We need a standard-size metal-gear servo for people who build small robots. It's the continuous-rotation kind: it turns without end, and the pulse width sets direction and speed. At 6 V it has to give 50 rpm and a stall torque of 1.32 N m. In use it carries 2.7 kg at 15 mm (0.4 N m) for half of the time, a minute at a stretch. Some users will stall it on an arm only 10 mm long; their controller ends a stall within 5 s.

It must go into the frames people already have: a 41 x 20.5 mm opening, four mounting points on 49 x 10 mm with 5 mm grommets, and the output 10 mm off the middle. Horns have the 25-tooth, 5.9 mm spline and an M3 screw. Many brackets also reach round the back, where a 2 mm arm with a 6.1 mm hole needs support in line with the output. Keep it under 52 mm from end to end along the output axis, and under 70 g. The supply is 4.8 to 6 V over a 300 mm three-core lead with the usual 2.54 mm plug, good for 3 A. A 20 N tug on the lead mustn't reach the solder. Builders must be able to set standstill at 1.5 ms without opening the case. It's for indoor use, so dust but no water.

We'd make 50,000 a year and sell at a middle price, so cost matters, but it has to survive real robots. We cut small gears and mould plastics ourselves. Our finest hob is module 0.3, and hole centres in our mouldings wander by several hundredths of a millimetre. Assembly is by hand, so please keep it to simple straight moves wherever you can.

## Design

**What the joint has to carry**

1. *Load cases.* Stall gives 1.32 N m, and on a 10 mm arm it also puts 1.32 / 0.010 = 132 N across the spline. If a bracket reaches round the back, each side takes about half, 66 N. The working load is 0.4 N m.

2. *Motor.* The 20.5 mm opening leaves room for a can 17 mm across. I buy a brushed motor, 17 x 18 mm, 16,000 rpm, with 6.5 mN m and 2.9 A at stall. It needs 16,000 / 50 = 320:1.

**Folding 319:1 into a body 20 mm wide**

3. *Four spur meshes.* Three would need about 6.8:1 each. With 11 teeth of module 0.5 on the last pinion, its wheel would have 75 teeth and a pitch diameter of 37.5 mm, too wide for the opening. Four meshes give 52/8 x 50/11 x 36/10 x 33/11 = 319.1.

4. *Two gear pins, used in turn.* With each gear on its own axis in a row, the centres add up to 9.0 + 9.2 + 9.2 + 11.0 = 38.4 mm. With the motor's and output gear's radii that is over 55 mm, against 41. So gears 1 and 3 share a centre pin, 11 mm from the output, and gear 2 runs on an end pin above the motor.

5. *Motor upright, at the end away from the output.* Lying flat it would need a worm, which wastes torque, or a crown or bevel mesh, which an ordinary hob doesn't cut. Upright, its pinion lies almost under the end pin. A moulded bridge therefore covers the pinion and carries that pin, and gear 2 is a hollow hat that turns over the bridge.

**Teeth that survive a stall**

6. *Sizes grow with load.* The last mesh carries 1.32 / 0.00825 = 160 N, the one before it 68 N. Load over face and module is 160 / (4.4 x 0.5) = 73 MPa and 68 / (2.2 x 0.4) = 77 MPa, so the two are evenly loaded. Both have a 25 degree pressure angle for thicker roots. The first two meshes use module 0.3, the finest hob.

7. *Materials.* The wheels are free-cutting brass. The compound gears' pinions are 42CrMo4 steel, because their few teeth meet more often than the wheels'. The motor pinion sees only 5.4 N and is brass.

8. *Backlash.* Each pair of teeth is thinned by 0.06 mm in all. In the 25 degree meshes that lets the centres close by 0.06 / (2 x tan 25) = 0.064 mm before they bind.

9. *Pins.* These are hardened needle rollers, 2 x 13.8 and 1.5 x 9.8 mm, held at both ends. The last mesh pushes its gears apart as well as round, with 160 / cos 25 = 177 N in all. On the centre pin's free span of 9.4 mm that alone gives 177 x 5.1 x 4.3 / 9.4 = 413 N mm, or about 525 MPa. Soft steel would bend. The steel pinions run on them greased, with 0.03 mm of play and no bushes.

**An output shaft for short arms**

10. *Ball bearings, 13.9 mm apart.* In a plain upper bush, the mesh's 93 N would cost about 93 x 0.15 x 0.003 = 0.04 N m, more than the torque to spare (see the check). A 6 x 12 x 3 bearing sits above the gear and a 4 x 9 x 4 below. With 132 N at the spline's middle the upper one sees 132 x 19.5 / 13.9 + 93 = 278 N, against a static rating of 295 N. The lower one sees at most 137 N of 225 N.

11. *One brass piece* forms gear, shaft and spline. Its weakest section is the 5.2 mm neck round the M3 thread, with about 54 MPa of shear at stall.

**A case that sets the gear centres**

12. *Three mouldings in PA6-GF30.* A milled aluminium middle would hold closer centres and shed more heat, but machining 50,000 a year doesn't suit a middle price. One middle case holds the motor, both pins' feet and the lower bearing. The top cover holds the pins' tops and the upper bearing. Two six-sided pegs crush into its hole and slot, so the screws' clearance doesn't set the gear centres.

13. *Rear pivot.* The bottom cover has a 6 mm stub in line with the output, 3 mm long beyond its collar. The collar stands 1.0 mm below the base and the screw heads 0.76, so a bracket arm clears them.

**Standstill, current and the lead**

14. *No position sensor.* A potentiometer's track ends, and this shaft doesn't. A trimmer gives the amplifier a fixed position value instead. A 2.4 mm hole in the base takes the screwdriver.

15. *Board.* It lies flat under the motor, whose tags are soldered straight into it. Ribs and ledges clamp it, to keep load off the solder.

16. *Lead.* A soft strain relief sits in a notch across the lower seam. The case screws squeeze it by 0.5 mm and its ribs bite into the lead. No cable crosses a moving joint.

**Making**

- Case: three injection mouldings with 0.5 degrees of draft on the walls. The middle case is cored from both ends, with all its gear-side seats in one mould half.
- Strain relief: moulded in TPE, with a slide for the lead's slot.
- Gears: turned, then hobbed. The wheels are pressed on the pinions, 0.04 mm tight in gears 2 and 3 and 0.02 in gear 1, where the pinion's wall is thin.
- Output gear: turned, tapped, spline broached, teeth hobbed.
- Label: die-cut PET film.
- Board: two-layer FR4, parts reflowed on.
- Bought: motor, bearings, pins, screws, trimmer, lead and plug.

**Putting it together**

1. Press the end pin and lower bearing into the middle case, and the upper bearing into the top cover.
2. Press the pinion on the motor shaft with the shaft's rear end backed. Insert the motor from below and drive its two screws from above.
3. Draw the lead through the strain relief, solder it to the board, seat the board and solder the motor tags.
4. Lower gear 1, slide it 0.4 mm under the bridge, and press the centre pin through it. This is the only sideways move in the case.
5. Add gear 2, the output gear and gear 3, then grease.
6. Lower the top cover, fit the bottom cover and drive four 2 x 30 screws from below.
7. Set standstill, test speed, current and noise both ways, and stick on the label.

For service, the same four screws free both covers, and gear 3, the output gear and gear 2 lift out. Gear 1 follows once the centre pin is drawn. The motor has to be unsoldered.

**Check against the brief**

- Speed: to be tested. 16,000 / 319.1 = 50 rpm has no margin, so the motor must hold 16,000 rpm against the gears' friction. Control by pulse width is to be tested with the amplifier's parts, which aren't drawn yet.
- Stall torque: to be tested. 6.5 mN m x 319.1 x 0.64 = 1.33 N m leaves almost nothing to spare, and the efficiency of 0.64 is an estimate. A shortfall in speed or torque calls for a stronger motor, within the lead's 3 A.
- Working load: to be tested. At 0.4 N m the servo draws about 1.1 A and turns at about 35 rpm, so 6.6 - 1.5 = 5.1 W stays in the closed case. I expect it to hold half of the time, and only 0.2 N m without pause.
- Stall on a 10 mm arm: lower bearing met, 137 N of 225; upper one not shown. It has 6% in hand with the load at the spline's middle, but at the shaft's end it sees 132 x 21.3 / 13.9 + 93 = 295 N, its full rating, and a horn's arm can sit higher. A bearing with a higher static rating is needed. Tooth roots are estimated at 235 to 255 MPa, to be tested. Repeated stalls will mark the brass flanks, so the output gear and third wheel need a harder metal before release.
- Stall time: missed if the controller fails. There is no thermal cut-out or slip clutch, so the servo relies on the controller's 5 s; if the controller hangs, 6 x 2.9 = 17.4 W goes on heating a closed plastic case, which can burn someone or start a fire. Before release the amplifier must get an overload cut-out of its own, tested to let the full 2.9 A pass for 5 s and 1.1 A for a minute, and to end a longer stall before motor or case overheats. The model doesn't have this cut-out yet. Its way of sensing the load, its trip limits and its reset have to be worked out, with heating trials on the motor. A resettable fuse of 0.1 ohm won't do: on the motor's 6 / 2.9 = 2.07 ohm it would cut the stall torque to 1.33 x 2.07 / 2.17 = 1.27 N m.
- Frame: the body, 40.5 x 20 in 41 x 20.5, and the mounting pattern, 49 x 10 with 5 mm seats, are met. The strain relief stands out beyond the body, so that end goes in first, tilted; to be tried in real frames.
- Output position, spline and M3: met, 10 mm off the middle, 25 teeth at 5.9 mm, M3.
- Rear support: the fit is met, about 5.98 mm at its thickest in the 6.1 mm hole. The floor that carries the stub's 66 N is to be tested.
- Length along the axis: met, 42.2 + 4.0 = 46.2 mm of 52.
- Mass: met, about 60 g of 70; the lead's cores may add 4 g.
- Supply, plug and lead: met at a steady stall, 2.9 A of 3. A sudden reversal draws more for a moment, which the amplifier must be made to limit.
- 20 N tug: to be tested; the grip is estimated at 30 N.
- Standstill from outside: met before a rear bracket goes on. Its arm can cover the hole, 5.2 mm from the stub's axis, so hole and trimmer must move farther from the stub, toward the motor, unless the buyer agrees to setting it first.
- Dust: lapped rims at both seams but no seals, an open trimmer hole and an unshielded upper bearing. Hole and bearing need covers; then to be tested.
- Hand assembly: met, with one sideways move.
- Cost at 50,000 a year: not costed; quotes are needed before release.
- Play: the output has about 1 degree, the price of moulded centres. A few motor meshes may run rough, and the noise test has to find them: the motor's seat can close the centres by 0.055 + 0.033 = 0.088 mm, and they bind at 0.067. Before release those teeth must be thinned further or the seat held closer.

design.py (build123d, millimetres) builds the pieces and their assembly, and ends with product, the parts list, where each made piece names the folder of its shop programs. Its other words: bodies: what moves as one, the first standing still; joins: how the copies of a body hold; joints: a tree, each at 0 in the pose drawn; couples: gears, screws, belts and cables; cables: drawn only; order: each copy with the way it comes from, and how far; show: about six seconds of the product at work; stands: false if it is held, hung or bolted down; mounted: what a wall, door or bench holds; part_of: the larger machine; yearly: how many are made in a year; spec: the ratings, loads, sizes and flows of such a product; drives: what moves each axis; tools: tool points with their payload; tolerances: datums, sizes and fits that matter, by piece. Part 1 of 2:

FILE: design.py
"""Standard-size metal-gear robot servo for continuous rotation: 6 V, 1.32 N m, 50 rpm, 319 : 1."""

import math
from collections import namedtuple

from build123d import *


# Heights count from the underside of the bottom cover; x runs from the motor end to the output end.

# ---- Case outline
LENGTH, WIDTH, HEIGHT = 40.5, 20.0, 38.0
CORNER_R = 1.3
DRAFT = 0.5  # degrees on the walls, away from the upper seam
BOSS_DRAFT = 1.0  # degrees on bosses and pockets
LOW_SEAM, TOP_SEAM = 4.7, 25.4
LAP_H, LAP_PLAY = 0.5, 0.1  # lapped rims at both seams
TOP_LAP, LOW_LAP = 0.65, 0.75  # each lap's step, in from the outline
INSIDE_R, FLOOR_R = 0.55, 0.35  # upright and level inside corners of the chambers
DOWEL_X, DOWEL_Y, DOWEL_D, DOWEL_H = 19.2, 4.9, 1.6, 1.8  # a peg on each end wall locates the top cover
DOWEL_CRUSH, DOWEL_SLOT, DOWEL_HOLE_L, DOWEL_LAND_D = 0.06, 0.2, 2.0, 3.0  # the pegs' six corners crush in a hole and a slot

# ---- Axes
OUT_X, MID_X = 10.0, -1.0  # output shaft, centre pin
MOTOR_X, END_X = -10.0, -10.2  # motor, and the end pin above it

# ---- Top cover
ROOF_Z, ROOF_LOW_Z, ROOF_KNEE_X, ROOF_R = 35.5, 33.5, -1.8, 0.6
ROOF_BEVEL_X, ROOF_BEVEL_Z = 17.9, 33.2
PAD_Z, PAD_W, PAD_DRAFT = 36.2, 18.4, 4.0  # both raised pads
PANEL_X0, PANEL_X1, PANEL_SLOPE, PANEL_CORNER, PANEL_R = -14.1, -1.4, 39.0, 1.2, 0.35  # label deck
PAD_X0, PAD_X1, PAD_CORNER, PAD_R = 0.0, 18.0, 0.5, 0.25  # output pad
NUB_R, NOTCH_R = 1.8, 3.1
BOSS_FOOT_D, BOSS_TOP_D, BOSS_R = 13.8, 11.3, 0.3
RECESS_D, RECESS_DEPTH, SHAFT_HOLE_D = 9.5, 0.2, 6.2
LABEL_X, LABEL_L, LABEL_W, LABEL_T, LABEL_R, LABEL_PLAY = -7.7, 10.7, 15.7, 0.15, 0.5, 0.15
TAB_SPAN, TAB_T, TAB_ROOT_W, TAB_TIP_W, TAB_R, TAB_EDGE = 54.5, 2.7, 19.6, 19.1, 1.2, 0.15
SEAT_X, SEAT_Y, SEAT_D, SEAT_GAP = 49.0, 10.0, 5.0, 3.7  # standard servo mounting pattern, 49 x 10
TOP_WALL = 1.1
CEILING_Z, CEILING_X0, CEILING_X1, CEILING_W = 34.6, -13.2, 15.5, 15.8  # cored out under the pads
BEARING_WALL, TOP_BOSS_D = 1.1, 4.2  # round the bearings, and round the pins' upper ends
CRUSH_RIBS, CRUSH_RIB_R = 6, 0.4  # in each bearing's seat

# ---- Middle case
MID_WALL = 1.4  # at the deck
DECK_Z, DECK_T = 22.9, 1.5
BRIDGE_D, BRIDGE_Z, BRIDGE_ROOF = 7.0, 25.7, 1.1  # boss over the motor pinion
PIN_BOSS_D, NOSE_D = 4.8, 3.1  # the end pin's seat on it
THRUST_D, THRUST_H = 4.2, 0.2  # gear 1 runs on this boss
GEAR_ROOM = 0.25  # round gear 1 and the output gear
CUP_FLOOR, WEB_H = 1.0, 3.0  # the lower bearing's cup, and the webs that brace it under the deck
RIB_XS, RIB_T, RIB_Y, FINGER_W = (1.5, 8.5), 1.0, 7.2, 1.2  # wall ribs that end on the board
PILOT_X, PILOT_Z = 13.0, 1.4  # two more ribs run on through the board's edges

# ---- Bottom cover
BEVEL_Z, HEAD_Z = 1.4, 0.9  # lower edge of the walls; seats of the screw heads
BEVEL_IN = 1.6  # bevel round the base
FLOOR_T, LOW_WALL = 1.0, 1.35  # the wall counts in from the outline
HEAD_ROOM_R, HEAD_ROOM_WALL = 2.2, 0.9  # corner notches for the heads
STUB_D, STUB_L, STUB_CORE_D = 6.0, 4.0, 3.0  # rear support shaft
STUB_FOOT_D, STUB_COLLAR_D, STUB_STEP = 15.0, 7.2, 0.5  # the foot stiffens the floor; the collar keeps a bracket off the screw heads
TRIM_X, TRIM_HOLE_D = 15.2, 2.4  # screwdriver hole under the trimmer

# ---- Screws
SCREW_X, SCREW_Y = 35.8, 15.1
SCREW_D, SCREW_HEAD_D, SCREW_HEAD_H = 2.0, 3.8, 1.66
SCREW_L, SCREW_CLEAR_D, SCREW_PILOT_D = 30.0, 2.2, 1.75
SCREW_PILOT_ZS = (32.3, 33.6)  # the pilots core the columns up to the roof: motor end, output end
COLUMN_D, LOW_COLUMN_D = 4.0, 4.35  # round the screws, above and below the deck
FIX_D, FIX_L, FIX_HEAD_D, FIX_HEAD_H, FIX_CLEAR_D, FIX_PITCH = 1.6, 3.0, 3.2, 1.3, 1.8, 11.0  # motor screws
FIX_SINK_D, FIX_SINK = 3.5, 0.4  # sunk to engage 1.2 diameters

# ---- Gear train: 52/8 x 50/11 x 36/10 x 33/11 = 319.1
PINION_BACKLASH, WHEEL_BACKLASH = 0.02, 0.04  # off each tooth: room for the scatter of the moulded centres
Teeth = namedtuple("Teeth", "module count shift angle topped backlash", defaults=(20, 0.0, PINION_BACKLASH))  # pressure angle; turned off the tips
MOTOR_PINION, WHEEL_1 = Teeth(0.3, 8, 0.5, topped=0.04), Teeth(0.3, 52, -0.45, backlash=WHEEL_BACKLASH)
PINION_1, WHEEL_2 = Teeth(0.3, 11, 0.45, topped=0.02), Teeth(0.3, 50, -0.28, backlash=WHEEL_BACKLASH)
PINION_2, WHEEL_3 = Teeth(0.4, 10, 0.25, 25, topped=0.01), Teeth(0.4, 36, -0.25, 25, backlash=WHEEL_BACKLASH)  # 68 N at stall
PINION_3, OUTPUT = Teeth(0.5, 11, 0.25, 25), Teeth(0.5, 33, -0.25, 25, backlash=WHEEL_BACKLASH)  # 160 N at stall; contact ratio 1.35, over 1 until the centres open by 0.22
FLOAT, FACE_GAP = 0.1, 0.4  # end float at each thrust face; between faces that pass each other
EDGE, LEAD_IN = 0.1, 0.3  # chamfers on the small gears, and on seats and bores
PRESS, LIGHT_PRESS, MOTOR_PRESS = 0.04, 0.02, 0.015  # interference in metal: gears 2 and 3, gear 1, motor pinion
CRUSH, PIN_PRESS, SEAT_PLAY = 0.1, 0.015, 0.05  # in moulded seats: interference of ribs, and of the pins' feet; play of what slips in
FOOT_BAND, RING_BAND, BOSS_BAND = [-0.032, 0.032], [-0.05, 0.05], [-0.06, 0.015]  # limits of the moulded seats of the pins' feet, the bearings and the motor's boss
BOSS_POSITION = 0.11  # zone for the axis of the motor's seat, from the centre pin's
MOTOR_PINION_FACE, WHEEL_1_FACE, WHEEL_2_FACE, WHEEL_3_FACE, OUTPUT_FACE = 1.4, 0.8, 1.2, 2.2, 4.4
PINION_1_FACE, PINION_2_FACE, PINION_3_FACE = 1.9, 2.9, 4.8
WHEEL_1_BORE, WHEEL_2_BORE, WHEEL_3_BORE = 2.7, 3.0, 4.3
HAT_D, HAT_BORE, HAT_H, HAT_ROOF = 10.2, 7.8, 6.0, 1.4  # gear 2 covers the bridge
PINION_2_SHANK = 2.4  # reaches down into the hat, toward the wheel's teeth
DISH_D, DISH_DEPTH = 4.9, 0.6  # in wheel 3, for the top cover's boss
MID_PIN_D, MID_PIN_L, END_PIN_D, END_PIN_L = 2.0, 13.8, 1.5, 9.8  # ISO 3096 needle rollers, lengths h13
PIN_PLAY, PIN_TOP_PLAY, PIN_END_ROOM = 0.03, 0.02, 0.15  # in the pinions' greased bores; in the top cover; over the longest pin

# ---- Output shaft and bearings
SPLINE_TEETH, SPLINE_D, SPLINE_ROOT_D, SPLINE_L = 25, 5.9, 5.3, 3.6  # 25T standard servo horn spline
SPLINE_LAND, SPLINE_CHAMFER = 0.08, 0.45
SPLINE_TOP, NECK_D, NECK_L = 42.2, 5.2, 1.0
HORN_THREAD, HORN_PITCH, HORN_SINK_D = 3.0, 0.5, 3.4  # M3 horn screw
HORN_THREAD_L, HORN_DRILL_L = 5.0, 6.5
HORN_ARM = 15.0  # the horn's hole that takes the rated load
Bearing = namedtuple("Bearing", "bore outside width inner_ring relief")  # the seat's floor is relieved, so that it touches the outer ring only
UPPER, LOWER = Bearing(6.0, 12.0, 3.0, 7.7, 10.4), Bearing(4.0, 9.0, 4.0, 5.6, 7.6)  # MR126 and 684ZZ, static ratings 295 N and 225 N
COLLAR_D, STEM_D, RELIEF_H = 6.6, 5.4, 0.3  # the shaft's shoulders, which pass wheels 3 and 1
JOURNAL_PLAY = 0.01  # the shaft slides in both bearings, which stay in their seats
UPPER_Z = 33.3

# ---- Motor, board and lead
MOTOR_D, MOTOR_L, MOTOR_BOSS_D, MOTOR_BOSS_H, MOTOR_REAR_H = 17.0, 18.0, 5.0, 1.0, 1.2
MOTOR_SHAFT_D, MOTOR_SHAFT_L = 1.2, 2.9
CAN_FACE, MAGNET_BORE, CAP_T, ARMATURE_D, ARMATURE_L, COMMUTATOR_D = 2.2, 12.4, 1.5, 11.8, 10.5, 3.5
UNIT_GAP = 0.05  # between the fixed and the turning part of a bought unit
TAG_PITCH, TAG_W, TAG_T, TAG_L, TAG_HOLE_D = 11.6, 1.4, 0.3, 2.0, 1.9
BOARD_L, BOARD_W, BOARD_T, BOARD_Z, BOARD_NOTCH_R, BOARD_HOLE_D = 35.6, 16.8, 0.8, 2.5, 2.5, 5.6
BOARD_NIP = 0.04  # the bottom cover's ledges clamp it against the ribs
WIRE_X, WIRE_PITCH, WIRE_HOLE_D = 10.5, 2.54, 1.0
TRIM_L, TRIM_W, TRIM_BASE_H, TRIM_H, TRIM_ROTOR_D = 3.8, 3.6, 0.7, 1.2, 3.0
WIRE_D = 1.4
LEAD_GRIP = 0.2  # the strain relief's slot is this much under the flat lead
LEAD_SLOT_W, LEAD_SLOT_H = 3 * WIRE_D - LEAD_GRIP, WIRE_D - LEAD_GRIP
PINCH_RIBS, PINCH_PITCH, PINCH_W, PINCH_H = 3, 0.8, 0.5, 0.2  # above and below, in that slot; they bite into the insulation
GROMMET_W, GROMMET_H, GROMMET_SQUEEZE, GROMMET_DRAFT = 6.4, 2.7, 0.5, 3.0  # notch across the lower seam; the screws squeeze the strain relief in it
GROMMET_RIM, GROMMET_RIM_T, SLEEVE_L, SLEEVE_TAPER = 0.7, 0.9, 1.5, 4.0
LEAD_RUN = ((26.5, 9.3, 0.4), (34.0, 12.0, 0.2), (41.0, 12.6, 0.0))  # x, height over the floor, slope
COIL_X, COIL_R, COIL_ZS = 64.0, 15.0, (9.8, 7.0, 5.6, 5.8, 4.4, 3.4, 3.0, 4.0, 2.5, 0.8, 0.8, 1.3)  # rest of the 300 mm lead
PLUG_X, PLUG_L, PLUG_W, PLUG_H, PLUG_PITCH = 60.0, 14.0, 7.9, 2.6, 2.54  # JR-type servo plug

# ---- Levels that follow from the stack
MOTOR_Z = DECK_Z - DECK_T
GEAR_1_Z = DECK_Z + THRUST_H + FLOAT
MOTOR_PINION_Z = MOTOR_Z + MOTOR_SHAFT_L - MOTOR_PINION_FACE
GEAR_2_Z = GEAR_1_Z + WHEEL_1_FACE + FACE_GAP
PINION_2_Z = GEAR_2_Z + HAT_H - PINION_2_SHANK
GEAR_2_TOP = GEAR_2_Z + HAT_H + PINION_2_FACE
GEAR_3_Z = GEAR_1_Z + WHEEL_1_FACE + PINION_1_FACE + FLOAT
WHEEL_3_Z = GEAR_3_Z + PINION_3_FACE
PINION_3_SHANK = WHEEL_3_FACE - DISH_DEPTH
PINION_3_TOP = WHEEL_3_Z + PINION_3_SHANK
OUTPUT_Z = WHEEL_3_Z - FACE_GAP - OUTPUT_FACE
LOWER_Z = DECK_Z - LOWER.width
CUP_Z = LOWER_Z - RELIEF_H - CUP_FLOOR
PIN_TOP = MOTOR_Z + MID_PIN_L
END_PIN_Z = PIN_TOP - END_PIN_L
LEAD_Z = BOARD_Z + BOARD_T + WIRE_D / 2
NOTCH_Z = LEAD_Z - GROMMET_H / 2

ON_BASE = (Align.CENTER, Align.CENTER, Align.MIN)
HANGING = (Align.CENTER, Align.CENTER, Align.MAX)


def lean(height, angle=DRAFT):
    return height * math.tan(math.radians(angle))


GROMMET_X0, GROMMET_X1 = LENGTH / 2 - MID_WALL, LENGTH / 2 - lean(TOP_SEAM - NOTCH_Z - GROMMET_H)


def outline(z, inset=0.0):
    """The case's rounded rectangle at height z."""
    with BuildSketch(Plane.XY.offset(z), mode=Mode.PRIVATE) as section:
        RectangleRounded(LENGTH - 2 * inset, WIDTH - 2 * inset, max(CORNER_R - inset, 0.4))
    return section.sketch


def corners(z, radius):
    """Four corner blocks, each rounded about its screw."""
    with BuildSketch(Plane.XY.offset(z), mode=Mode.PRIVATE) as blocks:
        with GridLocations(SCREW_X + 2 * radius, SCREW_Y + 2 * radius, 2, 2):
            RectangleRounded(4 * radius, 4 * radius, radius)
    return blocks.sketch


def chamber(z, depth, inset, column_d, rib_xs=()):
    """Room inside the wall, less the screw columns and wall ribs, from its mouth at z; a negative depth goes down."""
    with BuildPart(mode=Mode.PRIVATE) as room:
        with BuildSketch(Plane.XY.offset(z)) as plan:
            add(outline(0, inset))
            add(corners(0, column_d / 2), mode=Mode.SUBTRACT)
            for x in rib_xs:
                with Locations((x, WIDTH / 2), (x, -WIDTH / 2)):
                    RectangleRounded(RIB_T, WIDTH - 2 * RIB_Y, FLOOR_R, mode=Mode.SUBTRACT)
            fillet([v for v in plan.vertices() if min(LENGTH / 2 - abs(v.X), WIDTH / 2 - abs(v.Y)) < inset + 0.01], INSIDE_R)
        extrude(amount=depth)
        draft(room.faces().filter_by(Plane.XY, reverse=True), Plane.XY.offset(z), math.copysign(DRAFT, depth))
    return room.part


def eaves(body):
    """The edges where a body's roof meets its walls."""
    walls = [e for f in body.faces() if abs(f.normal_at().Z) < 0.1 for e in f.edges()]
    return [e for f in body.faces() if f.normal_at().Z > 0.3 for e in f.edges() if e in walls]


def turned(profile):
    """Half a section, from (radius, z) points, to revolve about z."""
    with BuildSketch(Plane.XZ, mode=Mode.PRIVATE) as section:
        Polygon(*profile, align=None)
    return section.sketch


def seat(diameter, z, depth, taper=0.0, lead=LEAD_IN):
    """Half section of a round seat with a lead-in, from its mouth at z; a negative depth goes down."""
    radius, way = diameter / 2, math.copysign(1, depth)
    return [(0, z), (radius + lead, z), (radius, z + way * lead), (radius - lean(abs(depth), taper), z + depth), (0, z + depth)]


def bore(diameter, z, depth, taper=0.0, lead=LEAD_IN):
    """The room of that seat."""
    with BuildPart(mode=Mode.PRIVATE) as room:
        revolve(turned(seat(diameter, z, depth, taper, lead)), Axis.Z)
    return room.part


def bearing_seat(bearing):
    """Room for an outer ring between crush ribs, up from its mouth on z = 0."""
    with BuildPart(mode=Mode.PRIVATE) as room:
        add(bore(bearing.outside + SEAT_PLAY, 0, bearing.width))
        with Locations((0, 0, LEAD_IN)), PolarLocations((bearing.outside - CRUSH) / 2 + CRUSH_RIB_R, CRUSH_RIBS, start_angle=30):
            Cone(CRUSH_RIB_R - LEAD_IN, CRUSH_RIB_R, 2 * LEAD_IN, align=ON_BASE, mode=Mode.SUBTRACT)
            with Locations((0, 0, 2 * LEAD_IN)):
                Cylinder(CRUSH_RIB_R, bearing.width, align=ON_BASE, mode=Mode.SUBTRACT)
        Cylinder(bearing.relief / 2, bearing.width + RELIEF_H, align=ON_BASE)
    return room.part


def dowel_lands(depth, grow=0.0):
    """The thickened wall at both pegs, from the upper seam; a negative depth goes down."""
    with BuildPart(mode=Mode.PRIVATE) as lands:
        with BuildSketch(Plane.XY.offset(TOP_SEAM)):
            with Locations((-DOWEL_X, DOWEL_Y), (DOWEL_X, DOWEL_Y)):
                Circle(DOWEL_LAND_D / 2 + grow)
        extrude(amount=depth, taper=-DRAFT)
    return lands.part


def tip_radius(teeth):
    return teeth.module * (teeth.count / 2 + 1 + teeth.shift) - teeth.topped


def tooth_gaps(teeth, z):
    """The involute gaps of a gear at height z, with a tooth on +x."""
    pressure = math.radians(teeth.angle)
    pitch = teeth.module * teeth.count / 2
    base, root = pitch * math.cos(pressure), pitch - teeth.module * (1.25 - teeth.shift)
    start, end = max(base, root), tip_radius(teeth) + 0.1 * teeth.module
    thickness = teeth.module * (math.pi / 2 + 2 * teeth.shift * math.tan(pressure)) - teeth.backlash

    def flank(radius, side):
        roll = math.acos(min(base / radius, 1))
        angle = math.pi / teeth.count - thickness / (2 * pitch) - (math.tan(pressure) - pressure) + (math.tan(roll) - roll)
        return radius * math.cos(angle), side * radius * math.sin(angle)

    with BuildSketch(mode=Mode.PRIVATE) as gap:
        with BuildLine():
            for side in (1, -1):
                Spline(*(flank(start + (end - start) * k / 4, side) for k in range(5)))
                if root < base:
                    Line(flank(root, side), flank(base, side))
            Line(flank(root, 1), flank(root, -1))
            Polyline(flank(end, 1), (end + teeth.module, 0), flank(end, -1))
        make_face()
    with BuildSketch(Plane.XY.offset(z), mode=Mode.PRIVATE) as gaps:
        with PolarLocations(0, teeth.count, start_angle=180 / teeth.count):
            add(gap.sketch)
    return gaps.sketch


# ---------------------------------------------------------------- Case


def make_top_cover():
    half = LENGTH / 2
    fall = (ROOF_Z - ROOF_LOW_Z) / (half + ROOF_KNEE_X)
    pins = ((MID_X, PINION_3_TOP + FLOAT, MID_PIN_D), (END_X, GEAR_2_TOP + FLOAT, END_PIN_D))  # axis, thrust face, diameter
    with BuildPart() as cover:
        # Hood: the roof falls toward the motor end and is bevelled at the output end
        extrude(outline(TOP_SEAM), PAD_Z - TOP_SEAM, taper=DRAFT)
        with BuildSketch(Plane.XZ):
            Polygon((-half - 1, TOP_SEAM), (half + 1, TOP_SEAM), (half + 1, ROOF_BEVEL_Z - 1), (ROOF_BEVEL_X, ROOF_Z),
                    (ROOF_KNEE_X, ROOF_Z), (-half - 1, ROOF_LOW_Z - fall), align=None)
        extrude(amount=WIDTH, both=True, mode=Mode.INTERSECT)
        fillet(eaves(cover), ROOF_R)

        # Label deck with its sloped front, and the nub that backs the centre pin
        with BuildPart() as panel:
            drop = PAD_Z - ROOF_LOW_Z
            grow, foot = lean(drop, PAD_DRAFT), PANEL_X0 - lean(drop, PANEL_SLOPE)
            with BuildSketch(Plane.XY.offset(PAD_Z)):
                with Locations(((PANEL_X0 + PANEL_X1) / 2, 0)):
                    RectangleRounded(PANEL_X1 - PANEL_X0, PAD_W, PANEL_CORNER)
            with BuildSketch(Plane.XY.offset(ROOF_LOW_Z)):
                with Locations(((foot + PANEL_X1 + grow) / 2, 0)):
                    RectangleRounded(PANEL_X1 + grow - foot, PAD_W + 2 * grow, PANEL_CORNER + grow)
            loft(ruled=True)
            fillet(panel.faces().sort_by(Axis.Z)[-1].edges(), PANEL_R)
        with BuildPart() as nub:
            with Locations((MID_X, 0, PAD_Z)):
                Cone(NUB_R + grow, NUB_R, drop, align=HANGING)
            fillet(nub.faces().sort_by(Axis.Z)[-1].edges(), PAD_R)
        with BuildSketch(Plane.XY.offset(PAD_Z)):
            with Locations((LABEL_X, 0)):
                RectangleRounded(LABEL_L + 2 * LABEL_PLAY, LABEL_W + 2 * LABEL_PLAY, LABEL_R)
        extrude(amount=-LABEL_T, mode=Mode.SUBTRACT)

        # Output pad, notched round the nub, and the conical bearing boss
        with BuildPart() as pad:
            with BuildSketch(Plane.XY.offset(PAD_Z)):
                with Locations(((PAD_X0 + PAD_X1) / 2, 0)):
                    RectangleRounded(PAD_X1 - PAD_X0, PAD_W, PAD_CORNER)
            extrude(amount=CEILING_Z - PAD_Z, taper=-PAD_DRAFT)
            with Locations((MID_X, 0, PAD_Z)):
                Cone(NOTCH_R - grow, NOTCH_R, drop, align=HANGING, mode=Mode.SUBTRACT)
            fillet(pad.faces().sort_by(Axis.Z)[-1].edges(), PAD_R)
        with Locations((OUT_X, 0, PAD_Z)):
            Cone(BOSS_FOOT_D / 2, BOSS_TOP_D / 2, HEIGHT - PAD_Z, align=ON_BASE)
        fillet(cover.faces().sort_by(Axis.Z)[-1].edges(), BOSS_R)
        with Locations((OUT_X, 0, HEIGHT)):
            Cone(RECESS_D / 2 - RECESS_DEPTH, RECESS_D / 2, RECESS_DEPTH, align=HANGING, mode=Mode.SUBTRACT)

        # Mounting tabs, each with two open seats
        with BuildPart() as tabs:
            with BuildSketch(Plane.XY.offset(TOP_SEAM)) as plan:
                root = half - CORNER_R
                Polygon((root, -TAB_ROOT_W / 2), (TAB_SPAN / 2, -TAB_TIP_W / 2), (TAB_SPAN / 2, TAB_TIP_W / 2), (root, TAB_ROOT_W / 2), align=None)
                fillet(plan.vertices().group_by(Axis.X)[-1], TAB_R)
                with Locations((SEAT_X / 2, SEAT_Y / 2), (SEAT_X / 2, -SEAT_Y / 2)):
                    Circle(SEAT_D / 2, mode=Mode.SUBTRACT)
                    Rectangle(SEAT_D, SEAT_GAP, align=(Align.MIN, Align.CENTER), mode=Mode.SUBTRACT)
                fillet([v for v in plan.vertices() if SEAT_X / 2 < v.X < TAB_SPAN / 2 - 0.5 and abs(v.Y) < SEAT_Y / 2 + SEAT_D / 2], TAB_R)
                mirror(about=Plane.YZ)
            extrude(amount=TAB_T)
            fillet(tabs.edges().group_by(Axis.Z)[-1], TAB_EDGE)

        # Gear chamber, less its screw columns and bosses
        with BuildPart(mode=Mode.SUBTRACT) as hollow:
            add(chamber(TOP_SEAM, ROOF_Z - TOP_SEAM, TOP_WALL, COLUMN_D))
            with BuildSketch(Plane.XZ):
                Polygon((-half, TOP_SEAM), (half, TOP_SEAM), (half, ROOF_BEVEL_Z - 1.5 * TOP_WALL), (ROOF_BEVEL_X - TOP_WALL / 2, ROOF_Z - TOP_WALL),
                        (ROOF_KNEE_X, ROOF_Z - TOP_WALL), (-half, ROOF_LOW_Z - TOP_WALL), align=None)
            extrude(amount=WIDTH, both=True, mode=Mode.INTERSECT)
            fillet(eaves(hollow), FLOOR_R)
            with BuildSketch(Plane.XY.offset(ROOF_LOW_Z - TOP_WALL)):
                with Locations(((CEILING_X0 + CEILING_X1) / 2, 0)):
                    RectangleRounded(CEILING_X1 - CEILING_X0, CEILING_W, PANEL_CORNER)
            extrude(amount=CEILING_Z - ROOF_LOW_Z + TOP_WALL, taper=BOSS_DRAFT)
            fillet(hollow.faces().sort_by(Axis.Z)[-1].edges(), FLOOR_R)
            with Locations((OUT_X, 0, UPPER_Z)):
                ring = UPPER.outside / 2 + BEARING_WALL
                Cone(ring, ring + lean(UPPER.width, BOSS_DRAFT), UPPER.width, align=ON_BASE, mode=Mode.SUBTRACT)
            for x, face, _ in pins:
                with Locations((x, 0, face)):
                    Cone(TOP_BOSS_D / 2, TOP_BOSS_D / 2 + lean(PIN_TOP - face, BOSS_DRAFT), PIN_TOP - face, align=ON_BASE, mode=Mode.SUBTRACT)
            add(dowel_lands(ROOF_Z - TOP_SEAM), mode=Mode.SUBTRACT)
        with BuildPart(mode=Mode.SUBTRACT):
            extrude(outline(TOP_SEAM, TOP_LAP) - corners(TOP_SEAM, COLUMN_D / 2), LAP_H)
            add(dowel_lands(ROOF_Z - TOP_SEAM), mode=Mode.SUBTRACT)

        # Seats of the upper bearing and the pins, and the screws' pilot holes
        with Locations((OUT_X, 0, UPPER_Z)):
            add(bearing_seat(UPPER), mode=Mode.SUBTRACT)
            Cylinder(SHAFT_HOLE_D / 2, HEIGHT - UPPER_Z, align=ON_BASE, mode=Mode.SUBTRACT)
        for x, face, pin_d in pins:
            with Locations((x, 0)):
                add(bore(pin_d + PIN_TOP_PLAY, face, PIN_TOP + PIN_END_ROOM - face), mode=Mode.SUBTRACT)
        for end, top in zip((-1, 1), SCREW_PILOT_ZS):
            with Locations((end * SCREW_X / 2, 0)), GridLocations(0, SCREW_Y, 1, 2):
                add(bore(SCREW_PILOT_D, TOP_SEAM, top - TOP_SEAM, DRAFT, LEAD_IN / 2), mode=Mode.SUBTRACT)

        # Hole and slot for the pegs
        with BuildPart(mode=Mode.SUBTRACT):
            with BuildSketch(Plane.XY.offset(TOP_SEAM)):
                with Locations((DOWEL_X, DOWEL_Y)):
                    Circle(DOWEL_D / 2)
                with Locations((-DOWEL_X, DOWEL_Y)):
                    SlotCenterToCenter(DOWEL_SLOT, DOWEL_D)
            extrude(amount=DOWEL_HOLE_L, taper=DRAFT)
    return cover.part


def make_middle_case():
    rim, lap = TOP_SEAM + LAP_H, LOW_SEAM + LAP_H
    with BuildPart() as case:
        extrude(outline(TOP_SEAM), LOW_SEAM - TOP_SEAM, taper=DRAFT)

        # Lip, clear of the top cover's columns and of the output gear
        with BuildPart():
            extrude(outline(TOP_SEAM, TOP_LAP + LAP_PLAY) - corners(TOP_SEAM, COLUMN_D / 2 + INSIDE_R + LAP_PLAY), LAP_H)
            add(dowel_lands(LAP_H, 2 * LAP_PLAY), mode=Mode.SUBTRACT)
            with Locations((OUT_X, 0, TOP_SEAM)):
                Cylinder(tip_radius(OUTPUT) + GEAR_ROOM, LAP_H, align=ON_BASE, mode=Mode.SUBTRACT)

        # Gear tray above the deck, and the two pegs
        with BuildPart(mode=Mode.SUBTRACT) as tray:
            add(chamber(rim, DECK_Z - rim, MID_WALL - lean(rim - DECK_Z), COLUMN_D))
            fillet(tray.faces().sort_by(Axis.Z)[0].edges(), FLOOR_R)
            add(dowel_lands(DECK_Z - TOP_SEAM, -LEAD_IN), mode=Mode.SUBTRACT)
        with BuildPart() as pegs:
            with BuildSketch(Plane.XY.offset(TOP_SEAM)):
                with Locations((-DOWEL_X, DOWEL_Y), (DOWEL_X, DOWEL_Y)):
                    RegularPolygon((DOWEL_D + DOWEL_CRUSH) / 2, 6, rotation=90)
            extrude(amount=DOWEL_H, taper=DRAFT)
            chamfer(pegs.edges().group_by(Axis.Z)[-1], LEAD_IN)

        # Motor and board chamber below it, less its columns and ribs and the lower bearing's cup
        with BuildPart(mode=Mode.SUBTRACT) as hold:
            add(chamber(LOW_SEAM, MOTOR_Z - LOW_SEAM, MID_WALL - lean(MOTOR_Z - LOW_SEAM), LOW_COLUMN_D, (*RIB_XS, PILOT_X)))
            fillet(hold.faces().sort_by(Axis.Z)[-1].edges(), FLOOR_R)
            with BuildPart(mode=Mode.SUBTRACT) as cup:
                with Locations((OUT_X, 0, CUP_Z)):
                    radius = LOWER.outside / 2 + BEARING_WALL
                    Cone(radius, radius + lean(MOTOR_Z - CUP_Z, BOSS_DRAFT), MOTOR_Z - CUP_Z, align=ON_BASE)
                fillet(cup.faces().sort_by(Axis.Z)[0].edges(), INSIDE_R)

            # Webs from the cup to the walls; the centre pin stands on the end of the long one
            with BuildSketch(Plane.XY.offset(MOTOR_Z)):
                with Locations((MOTOR_X + MOTOR_D / 2 + GEAR_ROOM, 0)):
                    Rectangle(LENGTH / 2, RIB_T, align=(Align.MIN, Align.CENTER))
            extrude(amount=-WEB_H, taper=DRAFT, mode=Mode.SUBTRACT)
            with BuildSketch(Plane.XY.offset(MOTOR_Z)):
                with Locations((RIB_XS[-1], 0)):
                    Rectangle(RIB_T, WIDTH)
            extrude(amount=-WEB_H, taper=DRAFT, mode=Mode.SUBTRACT)
        extrude(outline(LOW_SEAM, LOW_LAP), LAP_H, mode=Mode.SUBTRACT)

        # Fingers that the board lies against, and the two pilots that locate it and key the bottom cover
        extrude(fingers(RIB_XS, lap), BOARD_Z + BOARD_T - lap)
        with BuildPart() as pilots:
            extrude(fingers([PILOT_X], lap), PILOT_Z - lap, taper=DRAFT)
            chamfer(pilots.edges().group_by(Axis.Z)[0], 2 * EDGE)

        # Top of the strain relief's notch
        with Locations((LENGTH / 2, 0, NOTCH_Z)):
            Box(4 * MID_WALL, GROMMET_W, GROMMET_H, align=ON_BASE, mode=Mode.SUBTRACT)

        # Bridge over the motor pinion, open toward gear 1, with the end pin's seat on its nose
        top = PINION_2_Z - FLOAT
        with BuildPart():
            with Locations((MOTOR_X, 0, DECK_Z)):
                Cone(BRIDGE_D / 2, BRIDGE_D / 2 - lean(BRIDGE_Z - DECK_Z, BOSS_DRAFT), BRIDGE_Z - DECK_Z, align=ON_BASE)
            with Locations((END_X, 0, DECK_Z)):
                Cone(PIN_BOSS_D / 2, PIN_BOSS_D / 2 - lean(top - DECK_Z, BOSS_DRAFT), top - DECK_Z, align=ON_BASE)
            with Locations((MID_X, 0, DECK_Z)):
                room = tip_radius(WHEEL_1) + GEAR_ROOM
                Cone(room, room + lean(top - DECK_Z, BOSS_DRAFT), top - DECK_Z, align=ON_BASE, mode=Mode.SUBTRACT)
            with Locations((END_X, 0, DECK_Z)):
                Cone(NOSE_D / 2, NOSE_D / 2 - lean(top - DECK_Z), top - DECK_Z, align=ON_BASE)
        add(motor_pocket(), mode=Mode.SUBTRACT)
        with Locations((END_X, 0)):
            add(bore(END_PIN_D - PIN_PRESS, top, END_PIN_Z - top, lead=LEAD_IN / 2), mode=Mode.SUBTRACT)

        # Seats of the centre pin and the lower bearing
        with Locations((MID_X, 0, DECK_Z)):
            Cone(THRUST_D / 2 + THRUST_H, THRUST_D / 2, THRUST_H, align=ON_BASE)
            add(bore(MID_PIN_D - PIN_PRESS, THRUST_H, -THRUST_H - DECK_T, lead=LEAD_IN / 2), mode=Mode.SUBTRACT)
        with Locations(Location((OUT_X, 0, DECK_Z), (180, 0, 0))):
            add(bearing_seat(LOWER), mode=Mode.SUBTRACT)

        # Holes for the motor screws and the case screws
        with Locations((MOTOR_X, 0, DECK_Z)), GridLocations(0, FIX_PITCH, 1, 2):
            Cylinder(FIX_CLEAR_D / 2, DECK_T, align=HANGING, mode=Mode.SUBTRACT)
            Cylinder(FIX_SINK_D / 2, FIX_SINK, align=HANGING, mode=Mode.SUBTRACT)
        with Locations((0, 0, lap)), GridLocations(SCREW_X, SCREW_Y, 2, 2):
            Cone(SCREW_CLEAR_D / 2 + lean(TOP_SEAM - lap), SCREW_CLEAR_D / 2, TOP_SEAM - lap, align=ON_BASE, mode=Mode.SUBTRACT)
    return case.part


def fingers(xs, z):
    """Section of the wall ribs where they stand free."""
    with BuildSketch(Plane.XY.offset(z), mode=Mode.PRIVATE) as section:
        with Locations(*((x, side * (RIB_Y + FINGER_W / 2)) for x in xs for side in (1, -1))):
            RectangleRounded(RIB_T, FINGER_W, FLOOR_R)
    return section.sketch


def motor_pocket():
    """Centres the motor's boss and houses its pinion."""
    with BuildPart(mode=Mode.PRIVATE) as pocket:
        with Locations((MOTOR_X, 0, MOTOR_Z)):
            radius, depth = (MOTOR_BOSS_D + SEAT_PLAY) / 2, BRIDGE_Z - BRIDGE_ROOF - MOTOR_Z - MOTOR_BOSS_H
            Cylinder(radius, MOTOR_BOSS_H, align=ON_BASE)
            with Locations((0, 0, MOTOR_BOSS_H)):
                Cone(radius, radius - lean(depth, BOSS_DRAFT), depth, align=ON_BASE)
    return pocket.part


def make_bottom_cover():
    rim = LOW_SEAM + LAP_H
    with BuildPart() as cover:
        loft([outline(LOW_SEAM, lean(TOP_SEAM - LOW_SEAM)), outline(BEVEL_Z, lean(TOP_SEAM - BEVEL_Z))], ruled=True)
        loft([outline(BEVEL_Z, lean(TOP_SEAM - BEVEL_Z)), outline(0, lean(TOP_SEAM - BEVEL_Z) + BEVEL_IN)], ruled=True)
        extrude(corners(HEAD_Z, HEAD_ROOM_R), -HEAD_Z, taper=-BOSS_DRAFT, mode=Mode.SUBTRACT)

        # Locating lip, and the notch for the strain relief
        extrude(outline(LOW_SEAM, LOW_LAP + LAP_PLAY), LAP_H)
        with BuildSketch(Plane.YZ.offset(LENGTH / 2)):
            with Locations((0, NOTCH_Z)):
                Trapezoid(GROMMET_W, rim - NOTCH_Z, 90 + GROMMET_DRAFT, align=(Align.CENTER, Align.MIN))
        extrude(amount=-2 * MID_WALL, mode=Mode.SUBTRACT)

        # Tray, less its screw columns and the ledges under the board
        with BuildPart(mode=Mode.SUBTRACT) as tray:
            add(chamber(rim, FLOOR_T - rim, LOW_WALL, COLUMN_D))
            fillet(tray.faces().sort_by(Axis.Z)[0].edges(), FLOOR_R)
            extrude(corners(HEAD_Z + HEAD_ROOM_WALL, HEAD_ROOM_R + HEAD_ROOM_WALL), -HEAD_Z - HEAD_ROOM_WALL, taper=-BOSS_DRAFT, mode=Mode.SUBTRACT)
            with Locations(*((x, side * WIDTH / 2, 0) for x in RIB_XS for side in (1, -1))):
                Box(RIB_T, WIDTH - 2 * RIB_Y, BOARD_Z + BOARD_NIP, align=ON_BASE, mode=Mode.SUBTRACT)

            # Turned end for end, the cover meets the middle case's pilots with these ledges and stays 1.1 open
            with Locations((-PILOT_X, 0, 0)), GridLocations(0, WIDTH, 1, 2):
                Box(RIB_T, WIDTH - 2 * RIB_Y, BOARD_Z, align=ON_BASE, mode=Mode.SUBTRACT)

        # Rear support shaft in line with the output, cored from inside
        with Locations((OUT_X, 0, 0)):
            Cone(STUB_FOOT_D / 2 - STUB_STEP, STUB_FOOT_D / 2, STUB_STEP, align=HANGING)
            Cone(STUB_COLLAR_D / 2 - lean(2 * STUB_STEP, BOSS_DRAFT), STUB_COLLAR_D / 2, 2 * STUB_STEP, align=HANGING)
            Cone(STUB_D / 2 - lean(STUB_L), STUB_D / 2, STUB_L, align=HANGING)
        chamfer(cover.faces().sort_by(Axis.Z)[0].edges(), LEAD_IN)
        with Locations((OUT_X, 0, FLOOR_T)):
            Cone(STUB_CORE_D / 2 - lean(STUB_L, BOSS_DRAFT), STUB_CORE_D / 2, STUB_L, align=HANGING, mode=Mode.SUBTRACT)

        # Trimmer and screw holes
        with Locations((TRIM_X, 0, FLOOR_T)):
            Cylinder(TRIM_HOLE_D / 2, FLOOR_T + STUB_STEP, align=HANGING, mode=Mode.SUBTRACT)
        with Locations((0, 0, HEAD_Z)), GridLocations(SCREW_X, SCREW_Y, 2, 2):
            Cone(SCREW_CLEAR_D / 2, SCREW_CLEAR_D / 2 + lean(rim - HEAD_Z), rim - HEAD_Z, align=ON_BASE, mode=Mode.SUBTRACT)
    return cover.part


def make_label():
    with BuildPart() as label:
        with BuildSketch():
            RectangleRounded(LABEL_L, LABEL_W, LABEL_R)
        extrude(amount=LABEL_T)
    return label.part


def lead_slot(length):
    """Room for the flat lead between its pinch ribs, from the strain relief's inner end."""
    with BuildPart(mode=Mode.PRIVATE) as slot:
        with BuildSketch(Plane.YZ.offset(-GROMMET_RIM_T)):
            SlotOverall(LEAD_SLOT_W, LEAD_SLOT_H)
        extrude(amount=length)
        with BuildSketch(Plane.XZ):
            with Locations(((GROMMET_X1 - GROMMET_X0) / 2, 0)), GridLocations(PINCH_PITCH, LEAD_SLOT_H + PINCH_W - 2 * PINCH_H, PINCH_RIBS, 2):
                Circle(PINCH_W / 2)
        extrude(amount=LEAD_SLOT_W, both=True, mode=Mode.SUBTRACT)
    return slot.part


def make_strain_relief():
    """Lies along x, from the inner face of the end wall. Outside it has shoulders at the sides only, so that it passes a 41 mm frame opening."""
    wall = GROMMET_X1 - GROMMET_X0
    with BuildPart() as relief:
        with BuildSketch(Plane.YZ):
            Rectangle(GROMMET_W, GROMMET_H + GROMMET_SQUEEZE)
        extrude(amount=wall)
        with BuildSketch(Plane.YZ):
            RectangleRounded(GROMMET_W + 2 * GROMMET_RIM, GROMMET_H + 2 * GROMMET_RIM, GROMMET_RIM)
        extrude(amount=-GROMMET_RIM_T)
        with BuildSketch(Plane.YZ.offset(wall)):
            RectangleRounded(GROMMET_W + 2 * GROMMET_RIM, GROMMET_H, GROMMET_RIM)
        extrude(amount=GROMMET_RIM_T)
        with BuildSketch(Plane.YZ.offset(wall + GROMMET_RIM_T)):
            RectangleRounded(GROMMET_W, GROMMET_H, GROMMET_H / 3)
        extrude(amount=SLEEVE_L, taper=SLEEVE_TAPER)
        add(lead_slot(wall + 2 * GROMMET_RIM_T + SLEEVE_L), mode=Mode.SUBTRACT)
    return relief.part


# ---------------------------------------------------------------- Gear train


def ring(inner, outer, height):
    """Half section of a ring with broken edges."""
    return [(inner + EDGE, 0), (outer - EDGE, 0), (outer, EDGE), (outer, height - EDGE),
            (outer - EDGE, height), (inner + EDGE, height), (inner, height - EDGE), (inner, EDGE)]


def make_wheel(teeth, face, bore_d):
    with BuildPart() as wheel:
        revolve(turned(ring(bore_d / 2, tip_radius(teeth), face)), Axis.Z)
        extrude(tooth_gaps(teeth, 0), face, mode=Mode.SUBTRACT)
    return wheel.part


def make_pinion(teeth, face, shank_d, shank_l, pin_d):
    """The shank stands on z = 0 and is pressed into the wheel up to the teeth."""
    hole, shank, tip, top = (pin_d + PIN_PLAY) / 2, shank_d / 2, tip_radius(teeth), shank_l + face
    with BuildPart() as pinion:
        revolve(turned([(hole, 0), (shank - EDGE, 0), (shank, EDGE), (shank, shank_l), (tip, shank_l), (tip, top - EDGE),
                        (tip - EDGE, top), (hole + EDGE, top), (hole, top - EDGE)]), Axis.Z)
        extrude(tooth_gaps(teeth, shank_l), face, mode=Mode.SUBTRACT)
    return pinion.part


def make_motor_pinion():
    return make_wheel(MOTOR_PINION, MOTOR_PINION_FACE, MOTOR_SHAFT_D - MOTOR_PRESS)


def make_wheel_1():
    return make_wheel(WHEEL_1, WHEEL_1_FACE, WHEEL_1_BORE)


def make_pinion_1():
    return make_pinion(PINION_1, PINION_1_FACE, WHEEL_1_BORE + LIGHT_PRESS, WHEEL_1_FACE, MID_PIN_D)


def make_wheel_2():
    tip, hat, hollow, hole = tip_radius(WHEEL_2), HAT_D / 2, HAT_BORE / 2, WHEEL_2_BORE / 2
    with BuildPart() as wheel:
        revolve(turned([(hollow + EDGE, 0), (tip - EDGE, 0), (tip, EDGE), (tip, WHEEL_2_FACE - EDGE), (tip - EDGE, WHEEL_2_FACE),
                        (hat, WHEEL_2_FACE), (hat, HAT_H - LEAD_IN), (hat - LEAD_IN, HAT_H), (hole + EDGE, HAT_H), (hole, HAT_H - EDGE),
                        (hole, HAT_H - HAT_ROOF), (hollow, HAT_H - HAT_ROOF), (hollow, EDGE)]), Axis.Z)
        extrude(tooth_gaps(WHEEL_2, 0), WHEEL_2_FACE, mode=Mode.SUBTRACT)
    return wheel.part


def make_pinion_2():
    return make_pinion(PINION_2, PINION_2_FACE, WHEEL_2_BORE + PRESS, PINION_2_SHANK, END_PIN_D)


def make_wheel_3():
    with BuildPart() as wheel:
        add(make_wheel(WHEEL_3, WHEEL_3_FACE, WHEEL_3_BORE))
        with Locations((0, 0, WHEEL_3_FACE)):
            Hole(DISH_D / 2, DISH_DEPTH)
    return wheel.part


def make_pinion_3():
    return make_pinion(PINION_3, PINION_3_FACE, WHEEL_3_BORE + PRESS, PINION_3_SHANK, MID_PIN_D)


# Output gear: levels from the underside of its wheel
COLLAR_H, SHAFT_H = UPPER_Z - OUTPUT_Z, SPLINE_TOP - OUTPUT_Z
NECK_H = SHAFT_H - SPLINE_L
JOURNAL_H = NECK_H - NECK_L
STEM_H = DECK_Z + 2 * FLOAT - OUTPUT_Z
FOOT_H = STEM_H - LOWER.width


def serration():
    """Outline of the spline: the two corners of each crest, then the root of the vee behind it."""
    pitch, land = 2 * math.pi / SPLINE_TEETH, SPLINE_LAND / SPLINE_D
    return [(d / 2 * math.cos(k * pitch + turn), d / 2 * math.sin(k * pitch + turn))
            for k in range(SPLINE_TEETH) for d, turn in ((SPLINE_D, -land), (SPLINE_D, land), (SPLINE_ROOT_D, pitch / 2))]


def make_output_gear():
    tip, neck, spline, stem = tip_radius(OUTPUT), NECK_D / 2, SPLINE_D / 2, STEM_D / 2
    journal, foot = (UPPER.bore - JOURNAL_PLAY) / 2, (LOWER.bore - JOURNAL_PLAY) / 2
    with BuildPart() as gear:
        revolve(turned([(0, FOOT_H), (foot - LEAD_IN, FOOT_H), (foot, FOOT_H + LEAD_IN), (foot, STEM_H), (stem, STEM_H), (stem, 0),
                        (tip - EDGE, 0), (tip, EDGE), (tip, OUTPUT_FACE - LEAD_IN), (tip - LEAD_IN, OUTPUT_FACE),
                        (COLLAR_D / 2, OUTPUT_FACE), (COLLAR_D / 2, COLLAR_H), (journal, COLLAR_H), (journal, JOURNAL_H - LEAD_IN),
                        (journal - LEAD_IN, JOURNAL_H), (neck, JOURNAL_H), (neck, NECK_H), (spline, NECK_H), (spline, SHAFT_H - SPLINE_CHAMFER),
                        (spline - SPLINE_CHAMFER, SHAFT_H), (0, SHAFT_H)]), Axis.Z)
        extrude(tooth_gaps(OUTPUT, 0), OUTPUT_FACE, mode=Mode.SUBTRACT)
        with BuildSketch(Plane.XY.offset(NECK_H)):
            Circle(SPLINE_D)
            Polygon(*serration(), align=None, mode=Mode.SUBTRACT)
        extrude(amount=SPLINE_L, mode=Mode.SUBTRACT)

        # M3 for the horn screw
        core = (HORN_THREAD - HORN_PITCH) / 2
        with Locations((0, 0, SHAFT_H)):
            CounterSinkHole(HORN_THREAD / 2, HORN_SINK_D / 2, HORN_THREAD_L, counter_sink_angle=90)
            Hole(core, HORN_DRILL_L)
        with Locations((0, 0, SHAFT_H - HORN_DRILL_L)):
            Cone(0, core, lean(core, 31), align=HANGING, mode=Mode.SUBTRACT)
    return gear.part


# ---------------------------------------------------------------- Electrics and bought parts


def make_board():
    with BuildPart() as board:
        with BuildSketch():
            Rectangle(BOARD_L, BOARD_W)
            add(corners(0, BOARD_NOTCH_R), mode=Mode.SUBTRACT)
            with Locations((PILOT_X, 0)), GridLocations(0, BOARD_W, 1, 2):
                SlotOverall(BOARD_W - 2 * RIB_Y + 2 * SEAT_PLAY, RIB_T + SEAT_PLAY, rotation=90, mode=Mode.SUBTRACT)
            with Locations((MOTOR_X, 0)):
                Circle(BOARD_HOLE_D / 2, mode=Mode.SUBTRACT)
                with GridLocations(0, TAG_PITCH, 1, 2):
                    Circle(TAG_HOLE_D / 2, mode=Mode.SUBTRACT)
            with Locations((WIRE_X, 0)), GridLocations(0, WIRE_PITCH, 1, 3):
                Circle(WIRE_HOLE_D / 2, mode=Mode.SUBTRACT)
        extrude(amount=BOARD_T)
    return board.part


def make_trimmer():
    with BuildPart() as trimmer:
        Box(TRIM_L, TRIM_W, TRIM_BASE_H, align=ON_BASE)
        Cylinder(TRIM_ROTOR_D / 2, TRIM_H, align=ON_BASE)
        with Locations((0, 0, TRIM_H)), PolarLocations(0, 2, angular_range=180):
            Box(0.75 * TRIM_ROTOR_D, 0.5, TRIM_H - TRIM_BASE_H, align=HANGING, mode=Mode.SUBTRACT)
    return trimmer.part


def make_motor():
    """Can, magnets and brush cap; the front face lies on z = 0."""
    with BuildPart() as motor:
        Cylinder(MOTOR_D / 2, MOTOR_L, align=HANGING)
        fillet(motor.edges().sort_by(Axis.Z)[-1], 0.6)
        Cylinder(MOTOR_BOSS_D / 2, MOTOR_BOSS_H, align=ON_BASE)
        chamfer(motor.edges().sort_by(Axis.Z)[-1], LEAD_IN)
        with Locations((0, 0, -MOTOR_L)):
            Cylinder(MOTOR_BOSS_D / 2, MOTOR_REAR_H, align=HANGING)
            with GridLocations(0, TAG_PITCH, 1, 2):
                Box(TAG_W, TAG_T, TAG_L, align=HANGING)
        with Locations((0, 0, -CAN_FACE)):
            Cylinder(MAGNET_BORE / 2, MOTOR_L - CAN_FACE - CAP_T, align=HANGING, mode=Mode.SUBTRACT)
        with Locations((0, 0, MOTOR_BOSS_H)):
            Hole(MOTOR_SHAFT_D / 2 + 0.02)
        with GridLocations(0, FIX_PITCH, 1, 2):
            Cylinder(FIX_D / 2, CAN_FACE, align=HANGING, mode=Mode.SUBTRACT)
    return motor.part


def make_motor_rotor():
    """The shaft ends flush with the rear boss, where an anvil backs it while the pinion is pressed on."""
    with BuildPart() as rotor:
        with Locations((0, 0, MOTOR_SHAFT_L)):
            Cylinder(MOTOR_SHAFT_D / 2, MOTOR_SHAFT_L + MOTOR_L + MOTOR_REAR_H, align=HANGING)
        chamfer(rotor.edges().sort_by(Axis.Z)[-1], EDGE)
        with BuildSketch(Plane.XY.offset(-CAN_FACE - MOTOR_BOSS_H)):
            Circle(ARMATURE_D / 2)
            with PolarLocations(ARMATURE_D / 2, 3):
                SlotOverall(ARMATURE_D / 2, 1.2, mode=Mode.SUBTRACT)
        extrude(amount=-ARMATURE_L)
        with Locations((0, 0, -CAN_FACE - UNIT_GAP)):
            Cylinder(COMMUTATOR_D / 2, MOTOR_L - CAN_FACE - CAP_T - 2 * UNIT_GAP, align=HANGING)
    return rotor.part


def make_bearing_ring(bearing, outer):
    radii = (bearing.inner_ring / 2 + UNIT_GAP, bearing.outside / 2) if outer else (bearing.bore / 2, bearing.inner_ring / 2)
    with BuildPart() as race:
        revolve(turned(ring(*radii, bearing.width)), Axis.Z)
    return race.part


def make_pin(diameter, length):
    with BuildPart() as pin:
        Cylinder(diameter / 2, length, align=ON_BASE)
        chamfer(pin.edges().filter_by(GeomType.CIRCLE), EDGE)
    return pin.part


def make_screw(diameter, length, head_d, head_h, point):
    """Cross-recessed pan head on z = 0, the shank toward -z."""
    with BuildPart() as screw:
        Cylinder(head_d / 2, head_h, align=ON_BASE)
        fillet(screw.edges().sort_by(Axis.Z)[-1], head_h / 3)
        Cylinder(diameter / 2, length - point, align=HANGING)
        with Locations((0, 0, point - length)):
            Cone(max(diameter / 2 - point, 0.2), diameter / 2, point, align=HANGING)
        with BuildPart(mode=Mode.SUBTRACT):
            with Locations((0, 0, head_h)):
                with PolarLocations(0, 2, angular_range=180):
                    Box(head_d, diameter / 4, head_h, align=HANGING)
                Cone(diameter / 5, 0.3 * head_d, 0.7 * head_h, align=HANGING, mode=Mode.INTERSECT)
    return screw.part

def make_plug():
    """Lies along -x from the face that the cores enter; two bevelled edges key it."""
    with BuildPart() as plug:
        with BuildSketch(Plane.YZ) as section:
            Rectangle(PLUG_W, PLUG_H)
            chamfer(section.vertices().group_by(Axis.Y)[-1], 0.6)
        extrude(amount=-PLUG_L)
        with BuildSketch(Plane.YZ.offset(-PLUG_L)):
            with GridLocations(PLUG_PITCH, 0, 3, 1):
                Rectangle(1, 1)
        extrude(amount=PLUG_L / 2, mode=Mode.SUBTRACT)
        with Locations((-0.6 * PLUG_L, 0, PLUG_H / 2)), GridLocations(0, PLUG_PITCH, 1, 3):
            Box(PLUG_L / 4, 1.4, 0.4, align=HANGING, mode=Mode.SUBTRACT)
    return plug.part


def at(x, y, z, flip=False, turn=0):
    """A place in the case; the rear shaft's end stands on the floor."""
    return Location((x, y, z + STUB_L), (180 if flip else 0, 0, turn))


def core(side):
    """Way of one core of the flat lead, from its hole in the board to the plug; side is -1, 0 or 1."""
    y, radius = side * WIRE_D, COIL_R - side * WIRE_D
    way = [([WIRE_X, side * WIRE_PITCH, BOARD_Z + BOARD_T + STUB_L], [1, 0, 1]),
           ([GROMMET_X0 - GROMMET_RIM_T, y, LEAD_Z + STUB_L], [1, 0, 0]),
           ([GROMMET_X1 + GROMMET_RIM_T + SLEEVE_L, y, LEAD_Z + STUB_L], [1, 0, 0])]
    way += [([x, y, z], [1, 0, rise]) for x, z, rise in LEAD_RUN]
    for quarter, height in enumerate(COIL_ZS):
        sin, cos = math.sin(quarter * math.pi / 2), math.cos(quarter * math.pi / 2)
        way.append(([COIL_X - radius * cos, -COIL_R - radius * sin, height], [sin, -cos, 0]))
    way.append(([PLUG_X, -side * WIRE_D, PLUG_H / 2], [-1, 0, 0]))
    return [["frame", point, direction] for point, direction in way]


if __name__ == "__main__":
    case_screw = make_screw(SCREW_D, SCREW_L, SCREW_HEAD_D, SCREW_HEAD_H, 0.8 * SCREW_D)
    motor_screw = make_screw(FIX_D, FIX_L, FIX_HEAD_D, FIX_HEAD_H, 0.12 * FIX_D)
    assembly = Compound(children=[
        at(0, 0, 0) * make_middle_case(),  # Middle case-1
        at(0, 0, 0) * make_top_cover(),  # Top cover-1
        at(0, 0, 0) * make_bottom_cover(),  # Bottom cover-1
        at(LABEL_X, 0, PAD_Z - LABEL_T) * make_label(),  # Label-1
        *[at(i * SCREW_X / 2, j * SCREW_Y / 2, HEAD_Z, flip=True) * case_screw for i in (-1, 1) for j in (-1, 1)],  # Case screw
        at(MOTOR_X, 0, MOTOR_Z) * make_motor(),  # Motor-1
        at(MOTOR_X, 0, MOTOR_Z) * make_motor_rotor(),  # Motor rotor-1
        *[at(MOTOR_X, side * FIX_PITCH / 2, DECK_Z - FIX_SINK) * motor_screw for side in (-1, 1)],  # Motor screw
        at(MOTOR_X, 0, MOTOR_PINION_Z) * make_motor_pinion(),  # Motor pinion-1
        at(MID_X, 0, GEAR_1_Z, turn=180 / WHEEL_1.count) * make_wheel_1(),  # First wheel-1
        at(MID_X, 0, GEAR_1_Z) * make_pinion_1(),  # First pinion-1
        at(END_X, 0, GEAR_2_Z) * make_wheel_2(),  # Second wheel-1
        at(END_X, 0, PINION_2_Z) * make_pinion_2(),  # Second pinion-1
        at(MID_X, 0, WHEEL_3_Z, turn=180 / WHEEL_3.count) * make_wheel_3(),  # Third wheel-1
        at(MID_X, 0, PINION_3_TOP, flip=True) * make_pinion_3(),  # Third pinion-1
        at(OUT_X, 0, OUTPUT_Z) * make_output_gear(),  # Output gear-1
        at(MID_X, 0, MOTOR_Z) * make_pin(MID_PIN_D, MID_PIN_L),  # Centre pin-1
        at(END_X, 0, END_PIN_Z) * make_pin(END_PIN_D, END_PIN_L),  # End pin-1
        at(OUT_X, 0, UPPER_Z) * make_bearing_ring(UPPER, outer=True),  # Upper bearing outer ring-1
        at(OUT_X, 0, UPPER_Z) * make_bearing_ring(UPPER, outer=False),  # Upper bearing inner ring-1
        at(OUT_X, 0, LOWER_Z) * make_bearing_ring(LOWER, outer=True),  # Lower bearing outer ring-1
        at(OUT_X, 0, LOWER_Z) * make_bearing_ring(LOWER, outer=False),  # Lower bearing inner ring-1
        at(0, 0, BOARD_Z) * make_board(),  # Amplifier board-1
        at(TRIM_X, 0, BOARD_Z, flip=True, turn=90) * make_trimmer(),  # Trimmer-1
        at(GROMMET_X0, 0, LEAD_Z) * make_strain_relief(),  # Strain relief-1
        Location((PLUG_X, 0, PLUG_H / 2)) * make_plug(),  # Plug-1
    ])

CASE = {"material": "PA6-GF30", "finish": "#1f2126 plastic"}
BRASS = {"material": "brass C360", "finish": "brass"}
STEEL = {"material": "alloy steel 42CrMo4", "finish": "blackened steel"}
MOTOR = "brushed DC servo motor 17 x 18, 6 V, 16000 rpm, stall 6.5 mN m at 2.9 A"
UPPER_NAME, LOWER_NAME = "ball bearing MR126 6 x 12 x 3, greased", "ball bearing 684ZZ 4 x 9 x 4"
UP, DOWN = [0, 0, 1], [0, 0, -1]
CASE_SCREWS = [f"Case screw-{k}" for k in range(1, 5)]


def hinge(name, x, z):
    return {"name": name, "type": "hinge", "on": "frame", "moves": name, "at": [x, 0, z + STUB_L], "axis": UP}


product = {
    "name": "Metal-gear robot servo, continuous rotation",
    "yearly": 50000,
    "pieces": {
        "Top cover": {"folder": "top_cover", **CASE},
        "Middle case": {"folder": "middle_case", **CASE},
        "Bottom cover": {"folder": "bottom_cover", **CASE},
        "Label": {"folder": "label", "material": "PET", "finish": "#d8141e plastic"},
        "Strain relief": {"folder": "strain_relief", "material": "TPE", "finish": "black rubber"},
        "Motor pinion": {"folder": "motor_pinion", **BRASS},
        "First wheel": {"folder": "first_wheel", **BRASS},
        "First pinion": {"folder": "first_pinion", **STEEL},
        "Second wheel": {"folder": "second_wheel", **BRASS},
        "Second pinion": {"folder": "second_pinion", **STEEL},
        "Third wheel": {"folder": "third_wheel", **BRASS},
        "Third pinion": {"folder": "third_pinion", **STEEL},
        "Output gear": {"folder": "output_gear", **BRASS},
        "Amplifier board": {"folder": "amplifier_board", "material": "FR4", "finish": "green plastic"},
        "Case screw": {"bought": "TAPPING 2x30", "finish": "zinc steel"},
        "Motor screw": {"bought": "ISO7045 M1.6x3", "finish": "zinc steel"},
        "Motor": {"bought": MOTOR, "material": "steel", "finish": "zinc steel", "grams": 13,
                  "threads": [{"male": False, "d": FIX_D, "pitch": 0.35, "from": [0, side * FIX_PITCH / 2, 0], "to": [0, side * FIX_PITCH / 2, -CAN_FACE]} for side in (-1, 1)]},
        "Motor rotor": {"bought": MOTOR, "material": "steel", "finish": "copper", "grams": 6.5},
        "Centre pin": {"bought": "hardened needle roller 2 x 13.8, ISO 3096", "material": "hardened steel, 60 HRC", "finish": "ground steel", "grams": 0.34},
        "End pin": {"bought": "hardened needle roller 1.5 x 9.8, ISO 3096", "material": "hardened steel, 60 HRC", "finish": "ground steel", "grams": 0.14},
        "Upper bearing outer ring": {"bought": UPPER_NAME, "material": "bearing steel", "finish": "steel", "grams": 0.85},
        "Upper bearing inner ring": {"bought": UPPER_NAME, "material": "bearing steel", "finish": "steel", "grams": 0.4},
        "Lower bearing outer ring": {"bought": LOWER_NAME, "material": "bearing steel", "finish": "steel", "grams": 0.7},
        "Lower bearing inner ring": {"bought": LOWER_NAME, "material": "bearing steel", "finish": "steel", "grams": 0.3},
        "Trimmer": {"bought": "cermet trimmer TC33X, 1 kohm, 0.1 W", "material": "ceramic", "finish": "steel", "grams": 0.05},
        "Plug": {"bought": "JR-type servo plug, 3 ways at 2.54, keyed, 3 A", "material": "PA6", "finish": "black plastic", "grams": 0.5},
    },
    "bodies": {
        "frame": ["Middle case-1"],
        "output": ["Output gear-1", "Upper bearing inner ring-1", "Lower bearing inner ring-1"],
        "gear 3": ["Third wheel-1", "Third pinion-1"],
        "gear 2": ["Second wheel-1", "Second pinion-1"],
        "gear 1": ["First wheel-1", "First pinion-1"],
        "rotor": ["Motor rotor-1", "Motor pinion-1"],
    },
    "joins": [
        ["Motor pinion-1", "Motor rotor-1", "press"],
        ["First pinion-1", "First wheel-1", "press"],
        ["Second pinion-1", "Second wheel-1", "press"],
        ["Third pinion-1", "Third wheel-1", "press"],
        ["Centre pin-1", "Middle case-1", "press"],
        ["End pin-1", "Middle case-1", "press"],
        ["Upper bearing outer ring-1", "Top cover-1", "press"],  # both on crush ribs; the shaft's two shoulders keep them in their seats
        ["Lower bearing outer ring-1", "Middle case-1", "press"],
        ["Label-1", "Top cover-1", "glue"],
        ["Trimmer-1", "Amplifier board-1", "solder"],
        ["Motor-1", "Amplifier board-1", "solder"],
    ],
    "joints": [hinge("output", OUT_X, UPPER_Z), hinge("gear 3", MID_X, GEAR_3_Z), hinge("gear 2", END_X, PINION_2_Z),
               hinge("gear 1", MID_X, GEAR_1_Z), hinge("rotor", MOTOR_X, MOTOR_Z)],
